**Kick-off memo: tethered survey robot with fins**

University groups and harbour surveyors ask us for a small underwater robot for shallow coastal work. Propellers foul in the weed there and stir up silt, so this one gets two fins, each of which flaps and pitches. A small boat tows it while the fins steer it up and down. Off tow, it makes slow local moves with its fins. I set no speed for that; tell me what you expect.

We'll build ten a year, each to a single customer's order. It is a premium instrument, but buyers weigh it against hiring divers. We are a small machine shop: no mould or die will pay for itself, and one fitter assembles each robot with hand tools.

What it must do:

- Work at 20 m in sea water, sealed to IP68, in air from -10 to 40 °C.
- Take towing at up to 0.8 m/s.
- Run for 1.5 hours at 50 W. The crew changes the battery without disturbing the electronics.
- Weigh no more than 15 kg and fit a deck space 1000 mm wide, 750 mm long and 450 mm high, fins level.
- Use the customers' tether: 5 mm thick, two-wire data only, breaking at 1.5 kN. It is also the tow and recovery line, with snatches up to 370 N.
- Float up by itself if power fails, with a satellite receiver and a small camera above water. Submerged, it hangs within 5° of level.
- Carry a forward camera, an echo sounder, depth and conductivity sensors, and two lamps placed so that silt doesn't glare in the picture.
- Take the customers' single-board computer, which has four holes at 58 × 49 mm.
- Let a gloved hand cut all power from outside.

Please bring a layout, the load sums and a list of what we must test.

---

**What the water and the tow ask**

At 20 m the pressure is 0.2 MPa. A fin of 0.065 m² at 0.8 m/s and a force coefficient of 0.85 takes ½ × 1025 × 0.8² × 0.065 × 0.85 = 18 N. The tether adds a 370 N snatch. Those three loads size most of the robot.

The deck space would allow fins out to 1000 mm. That adds about 0.028 m² to each fin and moves its middle 36 mm outward. The towing load then asks about 4 N m of the flap axis, almost all that the motor below can hold. I stop at 858 mm, where it asks 18 × 0.118 = 2.1 N m.

**Two dry rooms, one above the other**

One square box for everything would be simplest. But a wall 180 mm high and 4.76 mm thick, taken as a clamped plate, sees 0.31 × 0.2 × 180²/4.76² = 89 MPa, and it bends beside its seals. An 83 mm wall sees about 30 MPa. A single long tube resists pressure well but wastes room round flat boards.

So the battery and motor drivers go into a low drum, 200 mm across, and the computer and camera into a shallow box on its neck. Wires pass between them through the neck without a wet connector. The weight lies low, which keeps the robot upright.

The drum is 6061 aluminium, turned from thick tube, with ribs left inside where the beams and sensors are bolted on. Even 1.5 mm of wall would see only 0.2 × 100/1.5 = 13 MPa, so seal lands and threads set its thickness. Each end cap has two radial O-rings of 2 mm cord in a gap of 1.55 mm, a squeeze of 22%.

The box is a length of square tube between two milled plates, so it needs no weld. Water presses on the lid with about 8 kN. Four pillars stand under it with 0.2 mm of play and prop it. Eight M5 bolts close the box through sleeves faced to the frame's height, so tightening doesn't bend the flanges over the O-rings.

**Moving the fins**

For the flap, a motor in line with the shaft would save a gear pair. I set it 27 mm above instead. An 18-tooth pinion on a 36-tooth gear doubles the torque, the shaft runs in its own bearings, and its rear end is free for an angle magnet. The bought 45 W gearmotor gives 0.054 N m × 102 × 0.78 = 4.3 N m lasting and 14 N m at peak. The load stays square to the fin, so the 2.1 N m holds at both ends of the ±45° travel. A pin in a polyurethane sleeve stops the axis at 47°.

At the motor's peak the fin can push 14/0.118 = 119 N, and I follow that through the arm:

- The shaft is 316 stainless, 14 mm where it leaves the beam. The push acts 0.25 m ahead of that place and bends it with 30 N m: 32 × 30,000/(π × 14³) = 111 MPa, or 120 MPa together with the torque.
- The rear 6902 bearing takes 1.4 kN from the fin and 1.2 kN from the gear. With the arm raised 45° and driven down, these and the teeth's separating push add up to about 2.6 kN, over its static rating of about 2.3 kN. A full stall there can mark the bearing's track, so before release this weak spot needs a stronger bearing, or a motor driver limited to 11 N m at the flap axis (2.1 kN).
- The beam's foot is twisted with 42 N m. Four M6 screws at 12.7 mm radius share it, 0.83 kN each.

For pitch I consider a motor in the drum with a rod through the shoulder, but that needs another moving seal and ties the two motions together. An oil-filled subsea servo inside the link keeps them apart. It gives 7.5 N m lasting and 24 N m at peak. Towing asks 18 × 0.19 = 3.4 N m. The flap's peak puts 119 × 0.192 = 23 N m on it, so the margin there is thin unless the flap's peak is lowered. Two 4 mm pins carry the servo's peak into an aluminium cheek: 24/(2 × 0.009) = 1.33 kN each, or 106 MPa in shear. The cheek stands on the metal root bar, so there is no plastic between the servo and the bar. On the servo's other side the printed link bears the reaction, which is to be tested. Opposite, a stainless pin in a polymer bush shares the fin's load.

**Fins and light**

A moulded foil would swim better, but ten sets a year won't pay for a mould. Each fin is routed from 4 mm HDPE sheet and stiffened at its root by a 6.35 mm aluminium bar. It reaches forward from its pitch axis, which lets it carry a lamp ahead of the camera port. The lamps stand 596 mm apart and, swept with the fins, point 7° outward, so the silt right in front of the lens stays mostly dark. The price is that the middle of the picture gets only the edges of the beams, that the light swings with the fins, and that the stroke gives little thrust.

**How ten a year shapes the pieces**

Pressure parts, drive parts and the mast are turned or milled from stock, and the gears are hobbed; inside corners are drawn to the cutter's radius. Sheet-metal pieces are laser-cut. Links, brackets, posts and sensor mounts are sintered in PA12, which gives hollow and curved shapes without tooling. Nylon also insulates the fins' metal and the lamps from the main zinc anode, so each gets a small anode of its own.

**Floating up, and floating level**

Rigid foam fills the beams' hollows and lies on the box and under the drum. Steel discs under each beam set the trim, three on the right and one on the left in sea water. I aim for 230 g of lift; the surface camera needs 204 g to clear the water. The satellite receiver sits above it in the mast head. The milled mast weighs about 60 g in water, where a printed one would weigh nothing. A foam block behind it on the lid makes up for this, and the foam under the drum lies 8 mm forward of the middle to keep the bow level.

**Building and opening it**

Beams and shafts go on the drum first, then the tray of electronics from above, the battery from below, the box with the mast already on its lid, and finally the arms. For a battery change the crew removes six screws and the bottom cap, pulls one plug, undoes four more screws, lowers the battery's cradle and unscrews its lid. The control board stays where it is. Each arm's two cables part at wet plugs, so an arm comes off with the drum shut. The cables cross the flap joint in a free loop.

The power key holds two magnets and clips to the front of the box. Pulled off, it opens a reed switch and the main relay drops out.

**Against the brief**

- **20 m and IP68:** to be tested. I estimate that the water stresses the lid and base up to 140 MPa.
- **-10 to 40 °C:** to be tested, above all the shaft seals and the cold battery.
- **Towing at 0.8 m/s:** both axes hold the load. Steadiness is to be tested, because the tow eye stands 127 mm left of the drum's axis. If the fins can't balance the yaw, the eye must move inward.
- **Running time:** met with a new, warm battery, 108 Wh/50 W = 2.2 h. A cold or aged one must still give 75 Wh for the 1.5 h, which is to be tested.
- **Battery change:** met; only the battery's own plug is parted.
- **Mass:** my design figure is 10.7 kg, while the pieces with cables add up to about 12.2 kg. Both are under 15 kg; the first robot must be weighed.
- **Deck space:** met, 858 × 652 × 369 mm, or 394 mm high on its cradle.
- **Tether:** met; the inlet takes 5 mm and the modem needs two wires.
- **370 N snatch:** to be tested. The mast's eye faces left. A pull to the left and up bears on it with 370/(4 × 7.6) = 12 MPa, but a pull from ahead, as in towing, bends it sideways with about 370 × 11/(24 × 7.6²/6) = 18 MPa at the mast. The shackle can't turn that way, so its own length adds to this: beside its lug, where the eye is only 17.5 mm high, the stress can reach 370 × (4.5 + 18)/(17.5 × 7.6²/6) = 49 MPa. Sintered PA12 breaks at about 48 MPa, so the mast is milled from 6061, which yields at about 275 MPa. A pull straight up puts up to 370 N on each of the two screws nearest the eye, and bends the 4 mm foot with 370 × 22/(37 × 4²/6) = 83 MPa. Lifted out by the eye, the robot hangs over to one side; a lifting point above its centre of mass must still be drawn.
- **Floating up, and level within 5°:** to be tested. The spare lift is only about 26 g, less the weight of any hanging tether, which buyers must tell us. Taking out a trim disc adds 33 g. The estimated lean is under 3°.
- **Sensors and computer:** met; all are in the model, and the box base has the 58 × 49 mm pattern. The echo sounder looks ahead, not down; buyers must say whether that suits them.
- **Lamps:** to be tested, because they point outward. If the picture's middle is too dark, the posts must turn them inward.
- **Gloved power cut:** to be tested; I expect a pull of about 12 N.
- **One fitter, hand tools:** not shown; the tools that press in bushes and shaft seals are still to be chosen.
- **Cost:** not costed; to be worked out before release.

Off tow I expect only about 0.1 m/s, which won't hold against a current. The pitch servo must be built to order, and its maker has to prove 24 N m. Neither axis has a brake, so unpowered fins can swing to their stops. Under tow they could then press the robot down with up to 36 N, against 2.3 N of lift. This stays open: the pitch axis needs a brake or centring spring. The fins are also the robot's lowest part, so each robot comes with a padded cradle, which carries the drum and props the fins level, 25 mm above the deck. This cradle isn't in the model below and is still to be drawn.

design.py (build123d, millimetres) builds the pieces and their assembly, and ends with product, the parts list, where each made piece names the folder of its shop programs. Its other words: bodies: what moves as one, the first standing still; joins: how the copies of a body hold; joints: a tree, each at 0 in the pose drawn; stops: copies that meet at the end of a range; couples: gears, screws, belts and cables; cables: drawn only; order: each copy with the way it comes from, and how far; show: about six seconds of the product at work; yearly: how many are made in a year; spec: the ratings, loads, sizes and flows of such a product; drives: what moves each axis; balances: it walks, flies, swims or balances; tolerances: datums, sizes and fits that matter, by piece. Part 1 of 5:

FILE: design.py
"""Tethered underwater survey robot with two fins, each of which flaps and pitches."""

from functools import cache
from math import acos, asin, atan2, cos, degrees, hypot, pi, radians, sin, tan
from typing import NamedTuple

from build123d import *


SIDES = (1, -1)  # right, left
UP, DOWN, AFT, FORE, OUT, IN = (0, 0, 1), (0, 0, -1), (0, 1, 0), (0, -1, 0), (1, 0, 0), (-1, 0, 0)
ON_FLOOR = (Align.CENTER, Align.CENTER, Align.MIN)

# ISO 261 coarse threads and ISO 273 medium clearance holes, but a closer one for M10
PITCH = {2: 0.4, 2.5: 0.45, 3: 0.5, 4: 0.7, 5: 0.8, 6: 1.0, 8: 1.25, 10: 1.5}
CLEAR = {2: 2.4, 2.5: 2.9, 3: 3.4, 4: 4.5, 5: 5.5, 6: 6.6, 10: 10.2}
SINK_D = {3: 6.8, 4: 9.1}  # ISO 10642
TAPPING_PILOT = 2.3  # for 2.9 tapping screws
WASHER_T = 0.8  # ISO 7089 M4
GROOVE = {1.5: (2.1, 1.15), 2: (2.7, 1.55)}  # O-ring cord: width and depth of its groove


class Bore(NamedTuple):
    """A drilled hole: its mouth, the way into the work, and what follows the drill."""
    at: tuple
    way: tuple
    d: float
    depth: float
    through: bool = True
    thread: float = 0
    thread_depth: float = 0
    sink: float = 0
    reamed: bool = False


class Key(NamedTuple):
    d: float
    middle: float
    length: float
    width: float
    depth: float
    hub_depth: float

    @property
    def keyway(self):
        """In the hub: its width, and its reach from the axis."""
        return self.width, self.d / 2 + self.hub_depth


def plain(spots, way, d, depth, **more):
    return [Bore(tuple(at), tuple(way), d, depth, **more) for at in spots]


def tapped(spots, way, m, depth, through=False):
    drilled = depth if through else depth + 2 * PITCH[m]
    return plain(spots, way, round(m - PITCH[m], 2), drilled, through=through, thread=m, thread_depth=depth)


def polar(r, angle):
    return r * cos(radians(angle)), r * sin(radians(angle))


def bearing(azimuth, r=1.0, z=0.0, aside=0.0):
    """A point round the hull; the azimuth runs from the bow toward the right side."""
    a = radians(azimuth)
    return r * sin(a) + aside * cos(a), -r * cos(a) + aside * sin(a), z


def inward(azimuth):
    return bearing(azimuth, -1)


def corners(a, b):
    return [(i * a, j * b) for i in SIDES for j in SIDES]


def level(spots, z):
    return [(x, y, z) for x, y in spots]


def station(spots, y):
    return [(x, y, z) for x, z in spots]


def abeam(spots, x):
    return [(x, y, z) for y, z in spots]


# ---- Hull; its origin is the middle of the tube's lower end
HULL_Z, HULL_D, HULL_H = 43, 200, 99
HULL_BORE, CAP_SEAT_BORE, RIB_BORE = 191, 189.5, 162
# the O-rings pass the screw holes and the notch untouched in a wide mouth, and meet their bore on a cone of 20 degrees
MOUTH_BORE, SEAL_BORE, LEAD_IN, TOP_MOUTH_Z, LOW_MOUTH_Z = 193.2, 191.5, 2.3, 90.4, 7.2
RIB_Z0, RIB_Z1, CAP_SEAT_Z, RIB_FILLET = 19, 67, 79, 10
PRY_W, PRY_H = 12, 2  # a slot on each side, in which a screwdriver twists the bottom cap out
BEAM_AZ, SOUNDER_AZ, PROBE_AZ, PLUG_AZ = 120, -51, 36, -11
RIBS = [(PLUG_AZ, 22), (SOUNDER_AZ, 14), (PROBE_AZ, 32), (BEAM_AZ, 32), (-BEAM_AZ, 32)]  # azimuth and width
SHELF_SPOTS = [bearing(az, 87)[:2] for az, _ in RIBS[1:]]
SEAT_R, SEAT_TOP, SEAT_BOLT_ASIDE, SEAT_BOLT_Z = 98.5, 54.3, 9, (24, 42)
NOTCH_R, NOTCH_DEPTH = 43, 6
RECESS_AT, RECESS = (6, -98, 5), (13, 3.5)
OVAL_AZ, OVAL_Z, OVALS = -26, 72, [((14, 8), 0.6), ((7, 3.5), 1.4)]  # a stepped recess: sizes and depths
PROBE_AT, PROBE_SEAT_D = (52, -78.5, 44), 19
PLUG_AT, PLUG_SEAT_D = (-18, -96.5, 26), 16
TOP_SCREW_Z, TOP_SCREW_AZ = 92.5, range(20, 360, 40)
LOW_SCREW_Z, LOW_SCREW_AZ = 5, [s * az for s in SIDES for az in (50, 82, 150)]  # clear of the beams
GUARD_AZ, GUARD_SCREW_Z, COWL_SCREW_Z, SADDLE_T = 33, (24.5, 63.5), (23, 63.5), 3
HULL_R = HULL_D / 2
HULL_SEAT_HOLES = [b for s in SIDES for b in tapped([bearing(s * BEAM_AZ, SEAT_R, z, t * SEAT_BOLT_ASIDE) for z in SEAT_BOLT_Z for t in SIDES],
                                                    inward(s * BEAM_AZ), 6, 11)]
HULL_PORTS = tapped([PROBE_AT, PLUG_AT], AFT, 10, 22, through=True)
HULL_TRAY_HOLES = tapped(level(SHELF_SPOTS, RIB_Z1), DOWN, 3, 7)
HULL_CRADLE_HOLES = tapped(level(SHELF_SPOTS, RIB_Z0), UP, 3, 6)
HULL_CAP_HOLES = [b for z, ring in ((TOP_SCREW_Z, TOP_SCREW_AZ), (LOW_SCREW_Z, LOW_SCREW_AZ)) for az in ring
                  for b in plain([bearing(az, HULL_R, z)], inward(az), CLEAR[3], 4, sink=SINK_D[3])]
HULL_GUARD_HOLES = tapped([bearing(GUARD_AZ, HULL_R, z) for z in GUARD_SCREW_Z], inward(GUARD_AZ), 3, 6)
HULL_COWL_HOLES = tapped([bearing(SOUNDER_AZ, HULL_R, z) for z in COWL_SCREW_Z], inward(SOUNDER_AZ), 3, 6)

# ---- End caps: a spigot with two radial O-rings each
SPIGOT_D, RIM_D, CAP_GROOVE_D = SEAL_BORE - 0.15, MOUTH_BORE - 0.3, SEAL_BORE - 2 * GROOVE[2][1]
CAP_RING_BORE, CAP_SKIRT_BORE, CAP_T, CONE_GAP = 173, 183, 3.5, 0.3
LOW_FLANGE_T, LOW_RING_H, LOW_CAP_H, LOW_GROOVES = 3, 11.5, 21.5, (13.2, 17.2)
TOP_CAP_H, TOP_RING_Z, TOP_GROOVES = 19, 9.5, (1.6, 5.6)
NECK_D, NECK_H = 118, 49
NECK_WALL, NECK_ROOF, NECK_BORE, NECK_PILOT_D, NECK_PILOT_H, NECK_SEAL_R = 3, 8, 70, 76, 9.5, 53  # the pilot stands 6 above the box's floor, as a sill
NECK_SPOTS = [polar(46, 45 + 90 * k) for k in range(4)]
BELLY_FLOAT_D, BELLY_FLOAT_FLAT_D, BELLY_FLOAT_RIM, BELLY_FLOAT_T, BELLY_FLOAT_Y = 180, 80, 4, 13, -8  # a lens of foam under the bottom cap
TOP_CAP_Z, LOW_CAP_Z = HULL_Z + CAP_SEAT_Z, HULL_Z - LOW_FLANGE_T
INLET_R, LAMP_INLET_AZ, SERVO_INLET_AZ, MOTOR_INLET_AZ = 73, 130, 149, 168
INLET_AZ = [s * az for s in SIDES for az in (LAMP_INLET_AZ, SERVO_INLET_AZ, MOTOR_INLET_AZ)]
TOP_CAP_INLETS = plain([bearing(az, INLET_R, TOP_CAP_H) for az in INLET_AZ], DOWN, CLEAR[10], CAP_T)
TOP_CAP_NECK_HOLES = tapped(level(NECK_SPOTS, NECK_H), DOWN, 5, NECK_ROOF, through=True)
TOP_CAP_RIM_HOLES = [b for az in TOP_SCREW_AZ for b in tapped([bearing(az, RIM_D / 2, TOP_SCREW_Z - CAP_SEAT_Z)], inward(az), 3, 5.5)]
LOW_CAP_RIM_HOLES = [b for az in LOW_SCREW_AZ for b in tapped([bearing(az, RIM_D / 2, LOW_SCREW_Z + LOW_FLANGE_T)], inward(az), 3, 5.5)]

# ---- Inside the hull
BATTERY = (132, 74, 24)
CRADLE_Z, CRADLE_D, CRADLE_T, CRADLE_EAR_T, BATTERY_LID_T = 45.5, 160, 2.5, 3, 3
CRADLE_H, CRADLE_TOP = HULL_Z + RIB_Z0 - CRADLE_Z, CRADLE_T + BATTERY[2]
BATTERY_LID_SPOTS = corners(48, 43)
CRADLE_DRAINS = corners(18, 58)
TRAY_Z, TRAY_T, STANDOFF_D, STANDOFF_H = HULL_Z + RIB_Z1, 1.9, 4.2, 8
BOARD, BOARD_Y, PCB_T = (116, 80), -12, 1.6
BOARD_HOLES = corners(BOARD[0] / 2 - 4, BOARD[1] / 2 - 4)
BOARD_Z = TRAY_Z + STANDOFF_H
# plugs: along the board's aft edge, side edges and front edge, and upright ones under the neck
LAMP_PLUG_X, SERVO_PLUG_X, ENCODER_PLUG_X, POWER_PLUG_Y, SIGNAL_PLUG_Y, PROBE_PLUG_Y = 43, 30, 17, -10, 18, -24
BATTERY_PLUG_X, GYRO_PLUG_X, SOUNDER_PLUG_X, LEAK_PLUG_X, PLUG_RISE = -3, 41, -18, -40, 3
SUPPLY_PLUG, CHARGE_PLUG, REED_PLUG, SERIAL_PLUG, BOX_PROBE_PLUG, UPRIGHT_PLUG_H = (24, 20), (12, 20), (0, 20), (-14, 20), (-5, 27), 6
# a holder under the tray carries the battery's socket, which faces down into an open bay of the cradle, and the leak probe, just over the bottom cap
LEAK_PROBE, LEAK_PROBE_AT, LEAK_PROBE_GAP = (12, 6, 4), (-30, -62.5), 1
LEAK_PROBE_Z = LOW_CAP_Z + CAP_T + LEAK_PROBE_GAP - TRAY_Z
XT30, XT30_NOSE, SOCKET_AT, SOCKET_DROP, BATTERY_LEAD_Z = (10.2, 5.2, 10), (8.2, 3.6, 6), (6, -73), 32, 56.5  # the plug's body and nose
HOLDER_T, HOLDER_BAR_H, HOLDER_WALL, HOLDER_SPOTS = 8, 12, 2, [(x, LEAK_PROBE_AT[1]) for x in (-14, 6)]
CRADLE_BAY = (-42, 32)
DRIVER, DRIVER_AT, DRIVER_PITCH = (40, 55, 20), (30, -8), 44
GYRO, GYRO_Y, GYRO_PITCH = (22, 16, 8), -50, 14
TRAY_UNIT_SPOTS = ([(s * DRIVER_AT[0], DRIVER_AT[1] + t * DRIVER_PITCH / 2) for s in SIDES for t in SIDES]
                   + [(s * GYRO_PITCH / 2, GYRO_Y) for s in SIDES])
STANDOFF_SPOTS = [(x, y + BOARD_Y) for x, y in BOARD_HOLES]
TRAY_STANDOFF_HOLES = plain(level(STANDOFF_SPOTS, TRAY_T), DOWN, STANDOFF_D, TRAY_T)

# ---- Fittings on the hull's front
GUARD_STEPS = [(0, 16), (22, 16), (26, 13.5), (44, 13), (53, 9), (56, 5)]  # reach ahead of the seat, radius
GUARD_COLLAR_D, GUARD_BORE = 44, 20
COWL_AT, COWL_SPLAY, COWL_D, COWL_L = (-79, -61, 47), 12, 24, 38
SOUNDER_D, SOUNDER_L, SOUNDER_BOOT_D, SOUNDER_BOOT_BACK = 19, 22, 11, 15
COWL = Pos(COWL_AT) * Rot(0, 0, -COWL_SPLAY)
HULL_CLIP_AT, HULL_CLIP_WAY = (-73.5, -92.5, 13), (26, -23, 10)  # an open clip on the cowl's tail
HULL_CLIP_GAP = 3  # the 3.5 lead is pushed in through it

# ---- Equipment box; its origin is the middle of the base's underside
BOX_X, BOX_Z = -15, TOP_CAP_Z + NECK_H
FRAME_W, FRAME_WALL, FRAME_R, FRAME_H = 203.2, 4.76, 12.7, 83  # 8 x 8 x 3/16 inch tube
PLATE_W, PLATE_R, FLANGE_T, EAR_R = 213, 5.5, 6, 6.5
REGISTER_W, REGISTER_DEPTH = 195, 4.5  # milled into each end of the tube, whose raw inside may be 1.5 off
PLATE_T, PLATE_SPIGOT_W, PLATE_POCKET_W, BASE_FLOOR, LID_ROOF = 10, REGISTER_W - 0.4, 188, 3.2, 4
LID_Z = FLANGE_T + FRAME_H + FLANGE_T
# four pillars screw the base to the neck and prop the lid: at 20 m each takes up to 1 kN, and the plates stay under 140 MPa
PILLAR_L, PILLAR_FLATS, PILLAR_THREAD, PILLAR_GAP, PILLAR_SPOTS = 85, 8, 10, 0.2, [(x - BOX_X, y) for x, y in NECK_SPOTS]
PILLAR_PAD_H = LID_Z - BASE_FLOOR - PILLAR_L - PILLAR_GAP
# each tie is a stainless M5 bolt, tightened to 3 N m, in a sleeve of 5/16 inch tube that is faced to the frame's height and bears the bolt's pull
ROD_D, ROD_WALL, ROD_L, ROD_CORNER, ROD_MID, ROD_OFFSET = 7.938, 1.2, FRAME_H, 101.5, 107.5, 26
MID_RODS = [(-ROD_OFFSET, -ROD_MID), (ROD_MID, -ROD_OFFSET), (ROD_OFFSET, ROD_MID), (-ROD_MID, ROD_OFFSET)]
ROD_SPOTS = corners(ROD_CORNER, ROD_CORNER) + MID_RODS
COMPUTER_AT, COMPUTER_HOLES = (-57, 14), corners(24.5, 29)  # Raspberry Pi pattern 58 x 49
MODEM_AT, MODEM_HOLES = (15, 70), corners(29, 11.5)
BOARD_SPACER_D, BOARD_SPACER_H = 5, 3  # within the 6.2 that the computer keeps free round each hole
CAMERA_FOOT_SPOTS, BOX_SUPPLY_AT, BOX_SUPPLY_PITCH = [(-4, -64), (22, -64)], (76, 0), 30
BOX_SUPPLY_SPOTS = [(BOX_SUPPLY_AT[0], s * BOX_SUPPLY_PITCH / 2) for s in SIDES]
DECK_SPOTS, DECK_BOSS_H = [(-42, -62), (66, -52), (66, 46), (-52, 16)], 9
BOSS_D = 9
BOX_PROBE_SPOTS = [(-BOX_X, s * 46) for s in SIDES]  # a leak probe on the floor on each side of the sill
BASE_BOARD_HOLES = tapped(level([(at[0] + x, at[1] + y) for at, spots in ((COMPUTER_AT, COMPUTER_HOLES), (MODEM_AT, MODEM_HOLES)) for x, y in spots], PLATE_T),
                          DOWN, 2.5, 6.2)
BASE_UNIT_HOLES = tapped(level(CAMERA_FOOT_SPOTS + BOX_SUPPLY_SPOTS, PLATE_T), DOWN, 3, 6)
BASE_NECK_HOLES = plain(level(PILLAR_SPOTS, BASE_FLOOR), DOWN, CLEAR[5], BASE_FLOOR)
BASE_ROD_HOLES = tapped(level(ROD_SPOTS, FLANGE_T), DOWN, 5, FLANGE_T, through=True)
STRIP, STRIP_X, STRIP_SCREW_X = (62, 11, 1.52), -70, (-90, -68, -46)
BASE_STRIP_HOLES = tapped([(x, -PLATE_W / 2, FLANGE_T / 2) for x in STRIP_SCREW_X], AFT, 2, 4)
LID_TAB, LID_TAB_X = (14, 8, 13), -6
BASE_DECK_HOLES = tapped(level(DECK_SPOTS, 0), UP, 3, 5.8)
MAST_AT, MAST_SPOTS = (-84, -15), [(x, s * 37) for x in (2, 24) for s in SIDES]
STUB_AT, VENT_AT, BEACON_INLET_AT, LASER_INLET_AT = (-13, 10), (-2, 47), (-32, -62), (68, -58)
WEDGE_AT, LASER_SCREW_AT = (-73, -82), (82, -82)
LID_SCREW_HOLES = tapped(level([(MAST_AT[0] + x, MAST_AT[1] + y) for x, y in MAST_SPOTS] + [WEDGE_AT, LASER_SCREW_AT], 0), DOWN, 4, 6.5)
LID_PORTS = tapped(level([STUB_AT, VENT_AT, BEACON_INLET_AT, LASER_INLET_AT], 0), DOWN, 10, PLATE_T, through=True)
LID_ROD_HOLES = plain(level(ROD_SPOTS, 0), DOWN, CLEAR[5], FLANGE_T)
PORT_X, PORT_Z, PORT_BORE = 9, 52, 25  # above the frame's lower end
PORT_SPAN, PORT_H, PORT_T, PORT_CORNER = (-27, 38), 56, 10, 12
PORT_BACK_SPOTS, PORT_BACK_SEAL_R, PORT_SEAL_R = [polar(18, 90 * k) for k in range(4)], 22.2, 15.4
PORT_RING_SPOTS = [polar(21, 45 + 90 * k) for k in range(4)]
WINDOW_D, WINDOW_T, RING_D, RING_T, RING_BORE = 36, 5, 48, 7.5, 25
PORT_BACK_HOLES = tapped(level(PORT_BACK_SPOTS, 0), UP, 3, 6)
PORT_FRONT_HOLES = tapped(level(PORT_RING_SPOTS, PORT_T), DOWN, 3, 5.5)
PORT_BOND_HOLE = tapped([(29, 0, PORT_T)], DOWN, 3, 7)
RING_HOLES = plain(level(PORT_RING_SPOTS, RING_T), DOWN, CLEAR[3], RING_T)
WALL_INLETS = [(-12, 66), (-52, 42), (-24, 22)]  # mast head, tether, depth sensor: y and height on the left wall
FRAME_INLETS = plain(abeam(WALL_INLETS, -FRAME_W / 2), OUT, CLEAR[10], FRAME_WALL)
CHARGE_AT, RELIEF_AT = station([(-76, 56), (-76, 26)], FRAME_W / 2)  # charge socket and relief valve, on the aft wall
FRAME_AFT_HOLES = plain([CHARGE_AT, RELIEF_AT], FORE, CLEAR[10], FRAME_WALL)
FRAME_PORT_HOLES = (plain(station([(PORT_X + x, PORT_Z + z) for x, z in PORT_BACK_SPOTS], -FRAME_W / 2), AFT, CLEAR[3], FRAME_WALL)
                    + plain([(PORT_X, -FRAME_W / 2, PORT_Z)], AFT, PORT_BORE, FRAME_WALL))
PANEL_T, PANEL_H, PANEL_SPAN = 8, 82, (-18, 76)
TOP_FLOAT_AT, TOP_FLOAT_L = (-12, -105), 60
LID_FLOAT, LID_FLOAT_AT = (76, 60, 20), (-60, 65)  # behind the mast, whose weight it carries
TOP_FLOAT_W, TOP_FLOAT_EDGE, TOP_FLOAT_R = 68, 3, 10
TOP_FLOAT_CREST = [(54, TOP_FLOAT_EDGE), (26, 19), (10, TOP_FLOAT_EDGE)]  # one smooth ridge
# with these floats and those in the beams and under the hull the robot is 230 g light in sea water, which lifts the surface camera clear,
# and hangs within 3 degrees of level
AFT_FLOAT, AFT_FLOAT_X = (66, 50, 82), [ROD_OFFSET + s * 39 for s in SIDES]  # one on each side of the aft tie
SIDE_FLOAT, SIDE_FLOAT_AT = (20, 112, 77), (38, 5)  # on the right wall, since the box stands left of the middle
BUMPER, BUMPER_Z, KEY_Z, KEY_PITCH, KEY_L = (13, 12, 11), (0, 65), 49, 14, 30
KEY_CLIP_H, KEY_COLLAR_D, KEY_COLLAR_H = 17, 11, 3
KEY_ARM_T, KEY_ARM_L, KEY_ARM_GAP, KEY_BARB = 2.5, 14, 1.6, 0.7  # the spring arm strains 0.9 per cent, and lets go at a pull of about 12 N
KEY_COLLAR_Z = (KEY_Z - KEY_CLIP_H / 2 - KEY_COLLAR_H, KEY_Z + KEY_CLIP_H / 2 + 0.4)
DECK_T, DECK_R, DECK_FRONT, DECK_ARMS, DECK_ARM_W = 3.04, 80, (-82, 52, -104), (-134, 120), 26
ANODE, ANODE_X, ANODE_RELIEF_R = (22, 24, 9), 109, 10  # the side float is hollowed over the anode's bolt, for its way out and its key
LEG_SPOTS, LEG_X, LEG_H, LEG_W, DEPTH_SENSOR_DROP = [(-127.5, s * 7) for s in SIDES], (-116, -102), 66, 24, 43
WEDGE_W, BEACON, BEACON_TILT = 30, (34, 28, 7), 45
LASER_X, LASER_BODY, LASER_DROP, LASER_D = 86, (16, 16, 48), 63, 11
LASER_L, LASER_LIP, LASER_SLOT_W = 14.5, 1.2, 3.2  # it goes in from behind, up to a lip, and its lead is laid into a slot

# ---- Mast and head
MAST_H, MAST_WEB, MAST_FOOT, MAST_FOOT_T, MAST_FLANGE_T = 43, (10, 30), (-17, 32, 88), 4, 5
# the robot is towed and lifted by a shackle in the mast's eye; a braided grip takes the tether's pull to it, and the tether runs on slack to the box
EYE_AT, EYE_D, EYE_BORE, EYE_T, SNATCH = (-28, 26), 16, 4.4, 7.6, 370  # the pull, in N, is three times the weight
SHACKLE_D, SHACKLE_W, SHACKLE_L, SHACKLE_RISE = 4, 8, 16, 38  # D shackle M4: bar, inside width and length; its angle above level
TETHER_D, GRIP_D, GRIP_L, GRIP_EYE_R, GRIP_CORD, GRIP_OFFSET, GRIP_BACK = 5, 6.6, 120, 4, 2.5, 12, 10
HEAD_L, HEAD_W, HEAD_H, HEAD_TOP_R, HEAD_LOW_R, HEAD_X0 = 63, 64, 60, 22, 5, -29
HEAD_BORE, HEAD_DEPTH, HEAD_SEAL_R, HEAD_CAP_T = 44, 57, 24.3, 6
HEAD_END_L, HEAD_END_STEP = 4, 0.7
HEAD_SLOT, HEAD_SLOT_DEPTH, HEAD_SLOT_SPOTS = (9, 2), 1, [(20 + 3.5 * k, -20) for k in range(3)]
HEAD_CAP_SPOTS, HEAD_BOLT_Y, HEAD_INLET_Z = corners(21.5, 21.5), 23, 12
HEAD_BOLT_SPOTS = [(-4, s * HEAD_BOLT_Y) for s in SIDES]  # their wet holes keep 3 of wall to the camera's dry bore
PEEP_AT, PEEP_D, PEEP_SEAL_R, PEEP_WINDOW_D, PEEP_WINDOW_T = (4, -13), 10, 7.2, 18, 4
PEEP_FRAME, PEEP_SCREW_Z, PEEP_FRAME_GAP = (24, 33, 5.5), 12.5, 0.3  # the frame bears on the window alone
HOOD_T, HOOD_REACH = 2, 9
HEAD_CAP_HOLES = tapped(abeam(HEAD_CAP_SPOTS, HEAD_X0), OUT, 3, 8)
HEAD_MAST_HOLES = tapped(level(HEAD_BOLT_SPOTS, -HEAD_H / 2), UP, 4, 10.2)
HEAD_PEEP_HOLES = tapped([(PEEP_AT[0], -HEAD_W / 2, PEEP_AT[1] + s * PEEP_SCREW_Z) for s in SIDES], AFT, 3, 7)
HEAD_PEEP = plain([(PEEP_AT[0], -HEAD_W / 2, PEEP_AT[1])], AFT, PEEP_D, 22)
CARRIER_PEGS = [(s * 12, PEEP_AT[1] + 6.25) for s in SIDES]
HEAD_CAP_PEG_HOLES = plain(level(CARRIER_PEGS, 0), UP, 2.7, 2.5, through=False)
HEAD_CAP_BORES = plain(level(HEAD_CAP_SPOTS, HEAD_CAP_T), DOWN, CLEAR[3],
                       HEAD_CAP_T) + tapped([(0, HEAD_INLET_Z, HEAD_CAP_T)], DOWN, 6, HEAD_CAP_T, through=True)

# ---- Beam and flap drive; the origin is where the flap axis leaves the beam's front face
FLAP_X, BEAM_Y, FLAP_Z, FLAP_RANGE, FLAP_STOP = 192, 22, 73, 45, 47
BEAM_DEPTH, BEAM_TOP, CASE_R, HUMP_R, BEAM_WALL, BEAM_FOOT_T = 62, 24, 29.5, 22, 4.5, 7
MODULE, GEAR_TEETH, PINION_TEETH, BACKLASH = 1, 36, 18, 0.08
MOTOR_RISE = MODULE * (GEAR_TEETH + PINION_TEETH) / 2
SHAFT_D, BLOCK_SEAT_D, GEAR_SEAT_D, COLLAR_D = 15, 14, 12, 18  # the block's keyway passes inside the seals' lips
BEARING_D, BEARING_RING_D, BEARING_W, BEARING_Y = 28, 19.2, 7, (12, 34.5)  # 6902 bearings
# two lip seals with grease between them, pressed in from the sea side against a web
SEAL_D, SEAL_W, SEAL_Y, WEB_Y, WEB_BORE = 24, 5, (0.2, 5.2), (10.2, 11.5), 17
ROOM_Y, ROOM_R, CASE_SEAL_R = 41.7, (20.3, 15.6), (22.5, 18.1)  # round the gear and round the pinion
STOP_R, STOP_PIN_D, STOP_PIN_L, STOP_PAD_D, STOP_PAD_L = 26, 8, 28, 13, 9  # the pad bears 7.5 MPa at the drive's peak
STOP_PAD_BORE, STOP_SLOT_W, STOP_SLOT_DEPTH = STOP_PIN_D - 0.2, STOP_PAD_D + 0.4, STOP_PAD_L + 0.5
RETAINER_T, RETAINER_D, RETAINER_BORE, RETAINER_TOP, RETAINER_SPOTS = 1.52, 40, 24.5, 18, [polar(17, 30 + 120 * k) for k in range(3)]
GEAR_Y, GEAR_HUB, GEAR_W, PINION_Y, PINION_W, PINION_L, PINION_HUB_D = 41.5, 4.5, 9, 45.5, 10, 17, 15
JOURNAL_D, JOURNAL_L, PINION_BUSH_D, PINION_BUSH_L = 14, 11, 18, 8  # the pinion's free end runs in the beam, which spares the gearhead's bearing
SHAFT_Y, CLIP_Y = (-22.5, 57.5), 55.05  # DIN 471
# DIN 6885 keys: the shaft's diameter, the key's middle, length and width, and the keyway's depth in the shaft and in the hub
BLOCK_KEY, GEAR_KEY = Key(BLOCK_SEAT_D, -12, 16, 5, 3, 2.3), Key(GEAR_SEAT_D, 48.3, 12, 4, 2.5, 1.8)
COVER_T, MOTOR_RECESS, MOTOR_PILOT_D, CAN_SEAL_R = 7, 2, 20, 19.3
MOTOR_D, MOTOR_SHAFT_D, GEARHEAD_L, MOTOR_L, MOTOR_SPOTS = 32, 8, 43, 42, [polar(13, 45 + 90 * k) for k in range(4)]
MOTOR_SOCKET = (22, 9, 7)  # on the motor's back, with 13 of room behind it for the coiled cores
CAN_D, CAN_BORE, CAN_L, CAN_END, CAN_FLANGE_T, CAN_EAR_R = 39, 35, 110, 7, 4, 4.5
CAN_EARS = [polar(25.5, a) for a in (-18, 198, 90)]
CASE_SPOTS = [polar(26.3, a) for a in (210, 270, 330)]
CASE_EARS = [(x, z + MOTOR_RISE) for x, z in CAN_EARS]
DOWEL_SPOTS, RIBBON_Z = [(s * 26.3, 3) for s in SIDES], MOTOR_RISE - 16
ENCODER, ENCODER_DROP, ENCODER_SPOTS, ENCODER_PLUG = (26, 22), 3.5, [(s * 10, 0) for s in SIDES], (0, -10)
TEST_PLUG_AT, CASE_PROBE_DROP = (16.5, -3), 14.9  # each gear case has a test port and a leak probe of its own
# trim discs hang under each beam, where a socket wrench reaches them; each adds 33 g in water, and a bolt takes up to five
TRIM_D, TRIM_T, TRIM_AT, TRIM_COUNT = 36, 4.76, (-60, 43), {1: 3, -1: 1}  # right and left, for sea water; fresh water takes washers in their place
# a float fills each beam's hollow; the trim bolt holds it by the floor of the discs' well
BEAM_FLOAT_OUTLINE, BEAM_FLOAT_H, TRIM_WELL_D, TRIM_WELL_FLOOR = [(-31, 5), (-76, 5), (-109, 62), (-109, 100), (-31, 100)], 48, 40, 6
# two vents lead the well's air past the discs and out through the float and the beam's roof
TRIM_VENT_D, TRIM_VENT_SPOTS = 6, [(TRIM_AT[0] + s * (TRIM_WELL_D / 2 - 3), TRIM_AT[1] + s * 9) for s in SIDES]
BEAM_FLOAT_HOLE = plain([(*TRIM_AT, -TRIM_WELL_FLOOR)], UP, 5, TRIM_WELL_FLOOR)
BEAM_FLOAT_VENTS = plain(level(TRIM_VENT_SPOTS, 0), DOWN, TRIM_VENT_D + 2, BEAM_FLOAT_H)
BEAM_CLIP_X, BEAM_CLIP_Y, CLIP_REACH = (-70, -52), 22, 11
SEAT_WAY = bearing(BEAM_AZ)
ON_BEAM = lambda at: (at[0] - FLAP_X, at[1] - BEAM_Y, at[2] + HULL_Z - FLAP_Z)
BEAM_SEAT = ON_BEAM(bearing(BEAM_AZ, SEAT_R))
BEAM_FOOT_HOLES = plain([ON_BEAM(b.at) for b in HULL_SEAT_HOLES[:4]], SEAT_WAY, CLEAR[6], BEAM_FOOT_T)
BEAM_COVER_HOLES = tapped(station(CASE_SPOTS + CASE_EARS[:2], BEAM_DEPTH), FORE, 3, 6.5)
BEAM_DOWEL_HOLES = plain(station(DOWEL_SPOTS, BEAM_DEPTH), FORE, 2.98, 6, through=False, reamed=True)
BEAM_RETAINER_HOLES = tapped(station(RETAINER_SPOTS, ROOM_Y), FORE, 3, 7.5)
BEAM_CLIP_HOLES = tapped([(x, BEAM_CLIP_Y, BEAM_TOP) for x in BEAM_CLIP_X], DOWN, 3, BEAM_WALL, through=True)
BEAM_TRIM_HOLE = tapped([(*TRIM_AT, BEAM_TOP)], DOWN, 4, BEAM_WALL, through=True)
BEAM_VENTS = plain(station([(-76, 12), (-76, -20)], 0), AFT, 3, BEAM_WALL)
BEAM_ROOF_VENTS = plain(level(TRIM_VENT_SPOTS, BEAM_TOP), DOWN, TRIM_VENT_D, BEAM_WALL)
COVER_TEST_PORT = tapped([(*TEST_PLUG_AT, COVER_T)], DOWN, 5, COVER_T, through=True)
COVER_HOLES = (plain(level(CASE_SPOTS + CASE_EARS[:2], COVER_T), DOWN, CLEAR[3], COVER_T)
               + tapped(level(CASE_EARS[2:], COVER_T), DOWN, 3, COVER_T, through=True)
               + plain(level(DOWEL_SPOTS, COVER_T), DOWN, 3.02, COVER_T, reamed=True)
               + plain([(0, RIBBON_Z, COVER_T - MOTOR_RECESS)], DOWN, 3, COVER_T - MOTOR_RECESS))
COVER_MOTOR_HOLES = plain(level([(x, y + MOTOR_RISE) for x, y in MOTOR_SPOTS], 0), UP, CLEAR[3], COVER_T - MOTOR_RECESS, sink=SINK_D[3])
COVER_ENCODER_HOLES = tapped(level(ENCODER_SPOTS, 0), UP, 2, 4.2)
CAN_HOLES = plain(level(CAN_EARS, 0), UP, CLEAR[3], CAN_FLANGE_T)
PINION_SET_HOLE = tapped([(0, PINION_HUB_D / 2, (PINION_W + PINION_L) / 2)], FORE, 3, 4, through=True)

# ---- Shoulder block; the origin is on the flap axis, in the block's middle plane
BLOCK_T, BLOCK_Y = 22, BEAM_Y - 12
STEM_X, STEM_W, STEM_END = 35, 25, -29.5
STOP_EAR_R = 7.5
BLOCK_OUTLINE = [(-20, -17), (STEM_X - STEM_W / 2, -17), (STEM_X - STEM_W / 2, STEM_END), (STEM_X + STEM_W / 2, STEM_END), (STEM_X + STEM_W / 2, -5), (52, -5),
                 (45, 17), (22, 17), (STOP_EAR_R, 22), (STOP_EAR_R, STOP_R), (-STOP_EAR_R, STOP_R), (-STOP_EAR_R, 22), (-20, 22)]
BLOCK_TOP, CLAMP_X, CLAMP_SEAT, SLIT_W = 17, -13, 17, 1.5
# the bore lets a plug of 9 pass beside a cable of 4
STEM_SPOTS, CABLE_BORE, GUIDE_SEAT_D, GUIDE_SEAT_DEPTH, GUIDE_D, GUIDE_H = corners(8.5, 7), 14, 17.5, 7, 20, 17
BLOCK_STEM_HOLES = tapped(level([(STEM_X + x, y) for x, y in STEM_SPOTS], STEM_END), UP, 4, 10.5)
BLOCK_PIVOT_HOLE = plain([(0, BLOCK_T / 2, 0)], FORE, BLOCK_SEAT_D + 0.02, BLOCK_T, reamed=True)
BLOCK_STOP_HOLE = plain([(0, BLOCK_T / 2, STOP_R)], FORE, STOP_PIN_D + 0.03, BLOCK_T, reamed=True)  # the pin is set with retaining compound
BLOCK_SEATS = plain([(CLAMP_X, 0, STOP_R)], DOWN, 9.5, STOP_R - CLAMP_SEAT,
                    through=False) + plain([(STEM_X, 0, BLOCK_TOP)], DOWN, GUIDE_SEAT_D, GUIDE_SEAT_DEPTH, through=False)
BLOCK_TOP_HOLES = (plain([(STEM_X, 0, BLOCK_TOP)], DOWN, CABLE_BORE, BLOCK_TOP - STEM_END)
                   + plain([(CLAMP_X, 0, CLAMP_SEAT)], DOWN, CLEAR[5], CLAMP_SEAT - SLIT_W / 2 + 0.3, through=False))
BLOCK_CLAMP_HOLE = tapped([(CLAMP_X, 0, -BLOCK_TOP)], UP, 5, BLOCK_TOP - SLIT_W / 2, through=True)

# ---- Link and fin; the origin is on the pitch axis, in the link's middle plane, swept with the fin's inner edge
BAR_T, FIN_T, AXIS_ABOVE_FIN, SWEEP, PITCH_RANGE, PITCH_STOP = 6.35, 4, 22, 7, 30, 35
PITCH_X, PITCH_Y, PITCH_Z = 235, -47, BAR_T + FIN_T + AXIS_ABOVE_FIN
FIN_TOP = -AXIS_ABOVE_FIN
FIN_UNDER = FIN_TOP - FIN_T
LINK_W, LINK_R, LINK_PAD, LINK_TAIL, LINK_TAIL_TOP, LINK_CHAMFER, LINK_ROOF = 46, 16.5, 19, 130, 9.5, 11, 5
LINK_ROOF_END, LINK_WALL_END = -6.5, 17  # roof and outer wall end square where they are still 1.5 thick
LINK_BOTTOM, LINK_BELLY_Y = -23, (20, 32)  # the link deepens behind the sweep of the root bar
# the servo fills the link: its gears lie in the head, and its motor in the tail, under the shoulder block; its flange goes on either side.
# It goes in from below, its lead first, and is screwed to both walls
SERVO_W, SERVO_HEAD_H, SERVO_NOSE, SERVO_NECK, SERVO_BACK, SERVO_TAIL_TOP, SERVO_FOOT_X, SERVO_PLAY = 36, 27, -13.5, 42.5, 123, 1.5, -17.5, 0.2
SERVO_TOP, SERVO_X, SERVO_BEVEL = SERVO_FOOT_X + SERVO_W, SERVO_FOOT_X + SERVO_W / 2, 4
SERVO_SPOTS, SERVO_SEAT_D, SERVO_SEAT_X = [(13.5, 9.5), (13.5, -9.5), (36, 8.5), (36, -17), (108, -7), (108, -17)], 8.2, 2.4 - LINK_W / 2
SERVO_OUTER_SPOTS = SERVO_SPOTS[2:]
SERVO_LEAD_Y, SERVO_GLAND, SERVO_CABLE_D = 53, (5.5, 2.5), 3.5
LAMP_LEAD_AT, LAMP_LEAD_WAY = (58.5, -1), (5.4, 5)  # the lamp's cable leaves the link through a groove across the servo's tail: its width and depth
LINK_SLOTS = [(y, z) for z, row in ((1, (48, 60)), (-8, range(36, 100, 12)), (-17, range(48, 100, 12))) for y in row]
WET_PLUG_D, WET_PLUG_L = 9, 32  # the leads of servo and lamp part behind the beam's root, so that an arm comes off with the hull shut
HORN_D, HORN_X, HORN_T, HORN_SPOTS, HORN_PINS = 24, 21.5, 8, [polar(9, 45 + 90 * k) for k in range(4)], [(s * 9, 0) for s in SIDES]
HORN_PIN_D = 4  # at the servo's peak the two pins bear 106 MPa in shear
# the pitch torque goes from the horn's two pins through an aluminium cheek, which stands on the root bar in a slot of the fin
DRIVE_T, DRIVE_FOOT, DRIVE_SCREW_Y, DRIVE_GAP, DRIVE_ROOM_R = 6.35, (-22, 2), (-18, -10, -2), 0.3, 22.5
DRIVE_X = HORN_X + DRIVE_T / 2
DRIVE_HORN_HOLES = plain(level(HORN_SPOTS, DRIVE_T), DOWN, CLEAR[3], DRIVE_T) + plain(level(HORN_PINS, DRIVE_T), DOWN, HORN_PIN_D + 0.02, DRIVE_T, reamed=True)
DRIVE_FOOT_HOLES = tapped([(y, FIN_UNDER, DRIVE_T / 2) for y in DRIVE_SCREW_Y], AFT, 3, 8.5)
CHEEK_X, CHEEK_T, CHEEK_R, CHEEK_RELIEF_R, NOSE_ROOM_R = 23.5, 4, 19.5, 12.5, 21.8
BRACKET_FRONT, BRACKET_TOE, BRACKET_FOOT_T, BRACKET_BOLT_Z, BRACKET_WINDOW = -32.5, -45, 5, 3, (27, 26)
BRACKET_BOLTS, BRACKET_TOE_BOLT = [(s * 19, -27) for s in SIDES], (0, -40)
PIN_D, PIN_L, PIN_FLANGE_D, PIN_FLANGE_T, PIN_SPOTS, BUSH_D, BUSH_L = 8, 9.2, 22, 2.5, [(0, s * 8) for s in SIDES], 10, 5
STEM = Rot(0, 0, -SWEEP) * Pos(FLAP_X + STEM_X - PITCH_X, BLOCK_Y - PITCH_Y, FLAP_Z + STEM_END - PITCH_Z)
LINK_BUSH_HOLE = plain([(-LINK_W / 2, 0, 0)], OUT, BUSH_D, LINK_W / 2 + SERVO_FOOT_X, reamed=True)
BRACKET_PIN_HOLE = plain([(-CHEEK_X - CHEEK_T, 0, 0)], OUT, PIN_D, CHEEK_T, reamed=True)
PIN_HOLES = plain(level(PIN_SPOTS, 0), UP, CLEAR[3], PIN_FLANGE_T)
FIN_EDGE = -CHEEK_X - CHEEK_T
FIN_OUTLINE = [(FIN_EDGE, 0), (FIN_EDGE, -385), (143, -406), (147, -373), (98, 20), (81, 83), (42, 88), (42, 0)]
POST_X, POD_Y, TILT_Z, POD_RISE, TILT_RANGE = 30, -165, 55, 26.5, 30
POD_X, LUG_T, LUG_R, POST_W, POST_HEEL_W, POST_DEPTH, STRUT_T = 43, 6, 7.5, 18, 24, 20, 8
PEG_D, PEG_R, FORK_R = 6, 11, 13.5  # the pod's stop: a peg on the post, in a fork of the pod's lug
STRUT_DROP = FORK_R + 3  # the strut runs straight down past the fork before it leans
FORK_ANGLE = TILT_RANGE + degrees(asin(PEG_D / 2 / PEG_R))
POST_FOOT, POST_FOOT_T, POST_HEEL_H, HEEL_SEAT_H = (16, 50, -199, -116), 5, 26, 24
TILT_SEAT_D, TILT_SEAT_WALL, POST_PAD_H = 8, 1.5, 17.5  # the pad on the post's inner face closes round the tilt bolt's head
HEEL_BOLT, POST_BOLT, STRUT_BOLT = (POST_X, -126), (POST_X, -190), (POST_X, -216)
BAR_LUGS = [(-22, -62), (-22, -150)]
BAR_SPOTS = BRACKET_BOLTS + [BRACKET_TOE_BOLT, HEEL_BOLT, POST_BOLT, STRUT_BOLT] + BAR_LUGS
STRAP, STRAP_AT, STRAP_PITCH = (30, 8, 1.9), (-2, -127), 21
STRAP_SPOTS = [(STRAP_AT[0] + s * STRAP_PITCH / 2, STRAP_AT[1]) for s in SIDES]
BAR_HOLES = (tapped(level(BAR_SPOTS, BAR_T), DOWN, 4, BAR_T, through=True) + tapped(level(STRAP_SPOTS, BAR_T), DOWN, 3, BAR_T, through=True)
             + [b for z, way in ((0, UP), (BAR_T, DOWN))  # countersunk from both faces, so that one bar serves either fin
                for b in plain([(DRIVE_X, y, z) for y in DRIVE_SCREW_Y], way, CLEAR[3], BAR_T, sink=SINK_D[3])])
# the printed link and post insulate the fin's metal and the lamp from the hull's anode, so each has its own, on a bare seat
FIN_ANODE, FIN_ANODE_AT, LAMP_ANODE, LAMP_ANODE_R = (30, 6, 8), (POST_X + 7, -165, BAR_T / 2), (9, 7), 10
BAR_ANODE_HOLE = tapped([FIN_ANODE_AT], IN, 3, 7)
FAIRLEAD_AT, FAIRLEAD_D, FAIRLEAD_H, FAIRLEAD_SPOTS, LEAD_X, LEAD_BEND = (42, -272), 20, 15, [(s * 6, -2) for s in SIDES], 45, 12.5
FAIRLEAD_MOUTH = (5, 7, 3)  # the cable's way is open to the fin until its floor is 1 thick: width, length and height
JAW_T = 3
# corner plates: foot width and length, tip width and length, height, tip's distance from the edge
OUTER_PLATE, INNER_PLATE, AFT_PLATE = (20, 30, 7, 12, 38, 3.5), (17, 30, 2.5, 8, 32, 7), (16, 16, 2, 3, 25, 3)
EDGE_SEAT = lambda a, b, along: (Vector(a) + (Vector(b) - Vector(a)).normalized() * along,
                                 Vector(b[1] - a[1], a[0] - b[0]).normalized())  # a place on an edge, and the way off the fin
PLATE_SEATS = {OUTER_PLATE: EDGE_SEAT(*FIN_OUTLINE[2:4], 15), INNER_PLATE: EDGE_SEAT(*FIN_OUTLINE[:2], 370), AFT_PLATE: EDGE_SEAT(*FIN_OUTLINE[5:7], 10)}
PLATE_SCREWS = lambda size: [(-size[0] / 2 + 2, s * size[1] / 4) for s in SIDES]
FIN_SMALL_SPOTS = [tuple(Plane(at, x_dir=way, z_dir=UP).from_local_coords(spot))[:2] for size,
                   (at, way) in PLATE_SEATS.items() for spot in PLATE_SCREWS(size)] + [(FAIRLEAD_AT[0] + x, FAIRLEAD_AT[1] + y) for x, y in FAIRLEAD_SPOTS]
FIN_HOLES = plain(level(BAR_SPOTS, FIN_T), DOWN, CLEAR[4], FIN_T) + plain(level(FIN_SMALL_SPOTS + STRAP_SPOTS, FIN_T), DOWN, CLEAR[3], FIN_T)

# ---- Pod; the lamp's origin is its rear face, with z toward the light
POD_D, POD_FRONT, POD_BACK, POD_BORE, POD_SEAT = 37, -28, 30, 32.5, 25
LAMP_D, LAMP_L, LAMP_THREAD_D, LAMP_THREAD_L, LAMP_BORE, LAMP_FLOOR = 32, 52, 28, 7, 18, 14
LENS_D, LENS_T, LENS_GROOVE_D, BEZEL_L, BEZEL_BORE = 22, 5, 19.8, 9, 15
LAMP_INLET_Z, LAMP_INLET_ANGLE, LAMP_FLAT_R, LAMP_FLAT_W = 36, 50, 14.5, 13
LAMP_INLET_HOLE = tapped([(LAMP_FLAT_R, 0, LAMP_INLET_Z)], IN, 8, 7, through=True)
BEZEL_PIN_HOLES = plain([(s * 11.5, 0, BEZEL_L + 1.5) for s in SIDES], DOWN, 2.5, 1.8, through=False)  # for a pin spanner


# ---- Features that many pieces share

def bore(holes):
    """Cuts the holes from the part that is being built."""
    cutters = []
    for h in holes:
        mouth = h.sink or h.thread or h.d
        start = -1 if h.through or mouth > h.d else 0
        steps = [(mouth, start)]
        if h.sink:
            steps += [(mouth, 0), (h.d, (mouth - h.d) / 2)]
        if h.thread:
            steps += [(mouth, h.thread_depth)] + [(h.d, h.thread_depth)] * (h.thread_depth < h.depth)
        if h.thread_depth < h.depth:
            steps += [(h.d, h.depth)]
        section = Face(Wire.make_polygon([(d / 2, 0, z) for d, z in [(0, start)] + steps + [(0, h.depth)]]))
        cutters.append(Plane(h.at, z_dir=h.way) * Solid.revolve(section, 360, Axis.Z))
    add(cutters, mode=Mode.SUBTRACT)


def shape(points, radius=0.0):
    """A polygon, whichever way round its points run, with rounded corners if a radius is given."""
    area = sum(a[0] * b[1] - a[1] * b[0] for a, b in zip(points, points[1:] + points[:1]))
    with BuildSketch(mode=Mode.PRIVATE) as s:
        Polygon(*(points if area > 0 else points[::-1]), align=None)
        if radius:
            fillet(s.vertices(), radius)
    return s.sketch


def half_section(points):
    """The section of a turned piece, from (diameter, z) points."""
    return Plane.XZ * shape([(d / 2, z) for d, z in points])


def front(y):
    """The plane across the robot at y, drawn in x and z; a positive extrusion runs forward."""
    return Plane.XZ.offset(-y)


def side_view(x):
    return Plane.YZ.offset(x)


def span(x, y, z, mode=Mode.ADD):
    """A block between two values on each axis."""
    with Locations((min(x), min(y), min(z))):
        Box(abs(x[1] - x[0]), abs(y[1] - y[0]), abs(z[1] - z[0]), align=Align.MIN, mode=mode)


def rod(at, way, d, length, mode=Mode.ADD):
    with Locations(Plane(at, z_dir=way)):
        Cylinder(d / 2, length, align=ON_FLOOR, mode=mode)


def egg(low_r, top_r):
    """The outline round gear and pinion."""
    lean = degrees(acos((low_r - top_r) / MOTOR_RISE))
    (x0, z0), (x1, z1) = polar(low_r, 90 - lean), polar(top_r, 90 - lean)
    with BuildSketch(mode=Mode.PRIVATE) as s:
        with BuildLine():
            ThreePointArc((-x0, z0), (0, -low_r), (x0, z0))
            Line((x0, z0), (x1, MOTOR_RISE + z1))
            ThreePointArc((x1, MOTOR_RISE + z1), (0, MOTOR_RISE + top_r), (-x1, MOTOR_RISE + z1))
            Line((-x1, MOTOR_RISE + z1), (-x0, z0))
        make_face()
    return s.sketch


def ring_groove(at, r, cord, way=DOWN):
    """An O-ring groove in a face."""
    width, depth = GROOVE[cord]
    with BuildSketch(Plane(at, z_dir=way), mode=Mode.PRIVATE) as s:
        Circle(r + width / 2)
        Circle(r - width / 2, mode=Mode.SUBTRACT)
    extrude(s.sketch, amount=depth, mode=Mode.SUBTRACT)


def hollows(sketch):
    """The corners at which a sketch's outline turns inward."""
    face = sketch.faces()[0]
    edges = face.outer_wire().order_edges()
    turns = [(a @ 1, (a % 1).get_signed_angle(b % 0, Vector(UP))) for a, b in zip(edges, edges[1:] + edges[:1])]
    path = [e @ t for e in edges for t in (0, 0.25, 0.5, 0.75)]
    way = sum(a.X * b.Y - a.Y * b.X for a, b in zip(path, path[1:] + path[:1]))
    return [face.vertices().sort_by_distance(at)[0] for at, turn in turns if abs(turn) > 3 and turn * way < 0]


def with_grooves(z_values, outside, bottom, cord):
    width = GROOVE[cord][0]
    return [p for z in z_values for p in ((outside, z), (bottom, z), (bottom, z + width), (outside, z + width))]


def mirrored(piece):
    with BuildPart() as p:
        add(piece)
        mirror(about=Plane.YZ, mode=Mode.REPLACE)
    return p.part


def turned(section):
    with BuildPart() as p:
        revolve(half_section(section), Axis.Z)
    return p.part

# ---- Hull and what it holds

HULL_OUTSIDE = [(HULL_D - 0.6, 0), (HULL_D, 0.3), (HULL_D, HULL_H - 0.5), (HULL_D - 1, HULL_H)]
HULL_TOP_BORE = [(MOUTH_BORE + 1.1, HULL_H), (MOUTH_BORE, HULL_H - 1.5), (MOUTH_BORE, TOP_MOUTH_Z), (SEAL_BORE, TOP_MOUTH_Z - LEAD_IN), (SEAL_BORE, CAP_SEAT_Z),
                 (CAP_SEAT_BORE, CAP_SEAT_Z), (CAP_SEAT_BORE, RIB_Z1), (RIB_BORE, RIB_Z1)]
HULL_LOW_BORE = [(MOUTH_BORE + 1.1, 0), (MOUTH_BORE, 1.5), (MOUTH_BORE, LOW_MOUTH_Z), (SEAL_BORE, LOW_MOUTH_Z + LEAD_IN), (SEAL_BORE, RIB_Z0), (RIB_BORE, RIB_Z0)]
BAY_TOP = RIB_Z1 + 1


@cache
def make_hull():
    with BuildPart() as p:
        revolve(half_section(HULL_OUTSIDE + HULL_TOP_BORE + HULL_LOW_BORE[::-1]), Axis.Z)
        with BuildSketch(Plane.XY.offset(RIB_Z0)) as bays:
            Circle(HULL_BORE / 2)
            for az, width in RIBS:
                with Locations(Rot(0, 0, az) * Pos(0, -HULL_R + 15)):
                    Rectangle(width, 30, mode=Mode.SUBTRACT)
            fillet([v for v in bays.vertices() if abs(hypot(v.X, v.Y) - HULL_BORE / 2) < 0.01 and abs(v.Y) > 0.01], RIB_FILLET)
        extrude(amount=BAY_TOP - RIB_Z0, mode=Mode.SUBTRACT)
        for s in SIDES:
            with Locations(Rot(0, 0, s * BEAM_AZ)):
                span((-30, 30), (-SEAT_R, -HULL_R - 1), (0, SEAT_TOP), Mode.SUBTRACT)
        rod((0, -HULL_R + 10, HULL_H + NOTCH_R - NOTCH_DEPTH), FORE, 2 * NOTCH_R, 11, Mode.SUBTRACT)
        with BuildSketch(front(RECESS_AT[1])):
            with Locations(RECESS_AT[::2]):
                SlotOverall(*RECESS)
        extrude(amount=3, mode=Mode.SUBTRACT)
        span((-HULL_R, HULL_R), (-PRY_W / 2, PRY_W / 2), (0, PRY_H), Mode.SUBTRACT)
        for size, depth in OVALS:
            with BuildSketch(Plane(bearing(OVAL_AZ, HULL_R - depth, OVAL_Z), x_dir=UP, z_dir=bearing(OVAL_AZ))):
                SlotOverall(*size)
            extrude(amount=2, mode=Mode.SUBTRACT)
        rod(PROBE_AT, FORE, PROBE_SEAT_D, 20, Mode.SUBTRACT)
        rod(PLUG_AT, FORE, PLUG_SEAT_D, 5, Mode.SUBTRACT)
        bore(HULL_SEAT_HOLES + HULL_PORTS + HULL_TRAY_HOLES + HULL_CRADLE_HOLES + HULL_CAP_HOLES + HULL_GUARD_HOLES + HULL_COWL_HOLES)
    return p.part


TOP_CONE_Z, LOW_CONE_Z = TOP_MOUTH_Z - CAP_SEAT_Z + CONE_GAP, LOW_MOUTH_Z + LOW_FLANGE_T - CONE_GAP
TOP_CAP_RIM = [(SPIGOT_D - 1, 0), (SPIGOT_D, 0.5), (SPIGOT_D, TOP_CONE_Z - LEAD_IN), (RIM_D, TOP_CONE_Z), (RIM_D, TOP_CAP_H - 0.5), (RIM_D - 1, TOP_CAP_H)]
TOP_CAP_NECK = [(NECK_D, TOP_CAP_H), (NECK_D, NECK_H - 0.5), (NECK_D - 1, NECK_H), (NECK_PILOT_D, NECK_H), (NECK_PILOT_D, NECK_H + NECK_PILOT_H - 0.5),
                (NECK_PILOT_D - 1, NECK_H + NECK_PILOT_H)]
TOP_CAP_INSIDE = [(CAP_SKIRT_BORE, 0), (CAP_SKIRT_BORE, TOP_RING_Z), (CAP_RING_BORE, TOP_RING_Z), (CAP_RING_BORE, TOP_CAP_H - CAP_T),
                  (NECK_D - 2 * NECK_WALL, TOP_CAP_H - CAP_T),
                  (NECK_D - 2 * NECK_WALL, NECK_H - NECK_ROOF), (NECK_BORE + 2, NECK_H - NECK_ROOF), (NECK_BORE, NECK_H - NECK_ROOF + 1),
                  (NECK_BORE, NECK_H + NECK_PILOT_H)]


@cache
def make_top_cap():
    with BuildPart() as p:
        revolve(half_section(TOP_CAP_RIM[:2] + with_grooves(TOP_GROOVES, SPIGOT_D, CAP_GROOVE_D, 2) + TOP_CAP_RIM[2:] + TOP_CAP_NECK + TOP_CAP_INSIDE[::-1]),
                Axis.Z)
        ring_groove((0, 0, NECK_H), NECK_SEAL_R, 2)
        bore(TOP_CAP_INLETS + TOP_CAP_NECK_HOLES + TOP_CAP_RIM_HOLES)
    return p.part


LOW_CAP_OUTSIDE = [(HULL_D - 3, 0), (HULL_D, 1.5), (HULL_D, LOW_FLANGE_T), (RIM_D, LOW_FLANGE_T), (RIM_D, LOW_CONE_Z), (SPIGOT_D, LOW_CONE_Z + LEAD_IN),
                   (SPIGOT_D, LOW_CAP_H - 0.5), (SPIGOT_D - 1, LOW_CAP_H)]
LOW_CAP_INSIDE = [(CAP_SKIRT_BORE, LOW_CAP_H), (CAP_SKIRT_BORE, LOW_RING_H), (CAP_RING_BORE, LOW_RING_H), (CAP_RING_BORE, CAP_T), (0, CAP_T)]


@cache
def make_bottom_cap():
    with BuildPart() as p:
        revolve(half_section([(0, 0)] + LOW_CAP_OUTSIDE[:-2] + with_grooves(LOW_GROOVES, SPIGOT_D, CAP_GROOVE_D, 2) + LOW_CAP_OUTSIDE[-2:] + LOW_CAP_INSIDE),
                Axis.Z)
        bore(LOW_CAP_RIM_HOLES)
    return p.part


BELLY_FLOAT_OUTSIDE = [(BELLY_FLOAT_FLAT_D, BELLY_FLOAT_T), (BELLY_FLOAT_D, BELLY_FLOAT_RIM), (BELLY_FLOAT_D, 0)]


@cache
def make_belly_float():
    """Origin: in its glued face."""
    with BuildPart() as p:
        revolve(half_section([(0, 0), (0, BELLY_FLOAT_T)] + BELLY_FLOAT_OUTSIDE), Axis.Z)
    return p.part


@cache
def make_cradle():
    length, width = BATTERY[0] + 0.6, BATTERY[1] + 0.6
    with BuildPart() as p:
        Cylinder(CRADLE_D / 2, CRADLE_H, align=ON_FLOOR)
        with BuildSketch(Plane.XY.offset(CRADLE_H)):
            for az, _ in RIBS[1:]:
                with Locations(Rot(0, 0, az) * Pos(0, -83)):
                    RectangleRounded(14, 15.5, 4)
        extrude(amount=-CRADLE_EAR_T)
        rod((0, 0, CRADLE_T), UP, CRADLE_D - 2 * CRADLE_T, CRADLE_H, Mode.SUBTRACT)
        with BuildSketch():
            RectangleRounded(length + 2 * CRADLE_T, width + 2 * CRADLE_T, 4)
            with Locations(BATTERY_LID_SPOTS):
                RectangleRounded(8, 9, 2)
        extrude(amount=CRADLE_TOP)
        span((-length / 2, length / 2), (-width / 2, width / 2), (CRADLE_T, CRADLE_TOP), Mode.SUBTRACT)
        with BuildSketch():
            with Locations((length / 4, 0), (-length / 4, 0)):
                RectangleRounded(length / 2 - 16, width - 20, 8)
        extrude(amount=CRADLE_T, mode=Mode.SUBTRACT)
        span((SOCKET_AT[0] - 8, SOCKET_AT[0] + 8), (-width / 2 - CRADLE_T, -width / 2), (CRADLE_TOP - 18, CRADLE_TOP), Mode.SUBTRACT)
        span(CRADLE_BAY, (-CRADLE_D, -width / 2 - CRADLE_T - 3), (0, CRADLE_H), Mode.SUBTRACT)
        bore(plain(level(SHELF_SPOTS, CRADLE_H), DOWN, CLEAR[3], CRADLE_EAR_T)
             + plain(level(BATTERY_LID_SPOTS, CRADLE_TOP), DOWN, TAPPING_PILOT, 9, through=False))
        bore(plain(level(CRADLE_DRAINS, 0), UP, 10, CRADLE_T))
    return p.part


@cache
def make_socket_holder():
    """Origin: on the hull's axis, at the tray's underside."""
    (probe_x, y), (socket_x, socket_y), (width, depth, height) = LEAK_PROBE_AT, SOCKET_AT, XT30
    x0, x1, x2, x3 = probe_x - LEAK_PROBE[0] / 2, probe_x + LEAK_PROBE[0] / 2, *(socket_x - s * (width / 2 + HOLDER_WALL) for s in SIDES)
    foot, top = LEAK_PROBE_Z + LEAK_PROBE[2], height + HOLDER_WALL - SOCKET_DROP
    with BuildPart() as p:
        with BuildSketch(front(y)) as s:
            add(shape([(x0, 0), (x3, 0), (x3, -SOCKET_DROP), (x2, -SOCKET_DROP), (x2, -HOLDER_BAR_H), (x1, -HOLDER_BAR_H), (x1, foot), (x0, foot)]))
            fillet(hollows(s.sketch_local), 4)
        extrude(amount=HOLDER_T / 2, both=True)
        span((x2, x3), (socket_y - depth / 2 - HOLDER_WALL, y), (-SOCKET_DROP, top))
        with Locations((socket_x, socket_y, -SOCKET_DROP)):
            Box(width + 0.4, depth + 0.4, height, align=ON_FLOOR, mode=Mode.SUBTRACT)
            Box(width - 1, depth - 1.2, height + HOLDER_WALL, align=ON_FLOOR, mode=Mode.SUBTRACT)
        bore(plain(level(HOLDER_SPOTS, 0), DOWN, TAPPING_PILOT, 9.5, through=False))
    return p.part


@cache
def make_battery_lid():
    x, y = BATTERY_LID_SPOTS[0]
    with BuildPart() as p:
        with BuildSketch():
            RectangleRounded(2 * x + 12, 2 * y + 12, 6)
            RectangleRounded(2 * x - 24, 2 * y - 40, 10, mode=Mode.SUBTRACT)
            with Locations((0, y + 12), (0, -y - 12)):
                RectangleRounded(2 * x - 16, 30, 3, mode=Mode.SUBTRACT)
            with Locations(BATTERY_LID_SPOTS):
                Circle(CLEAR[3] / 2, mode=Mode.SUBTRACT)
        extrude(amount=BATTERY_LID_T)
    return p.part
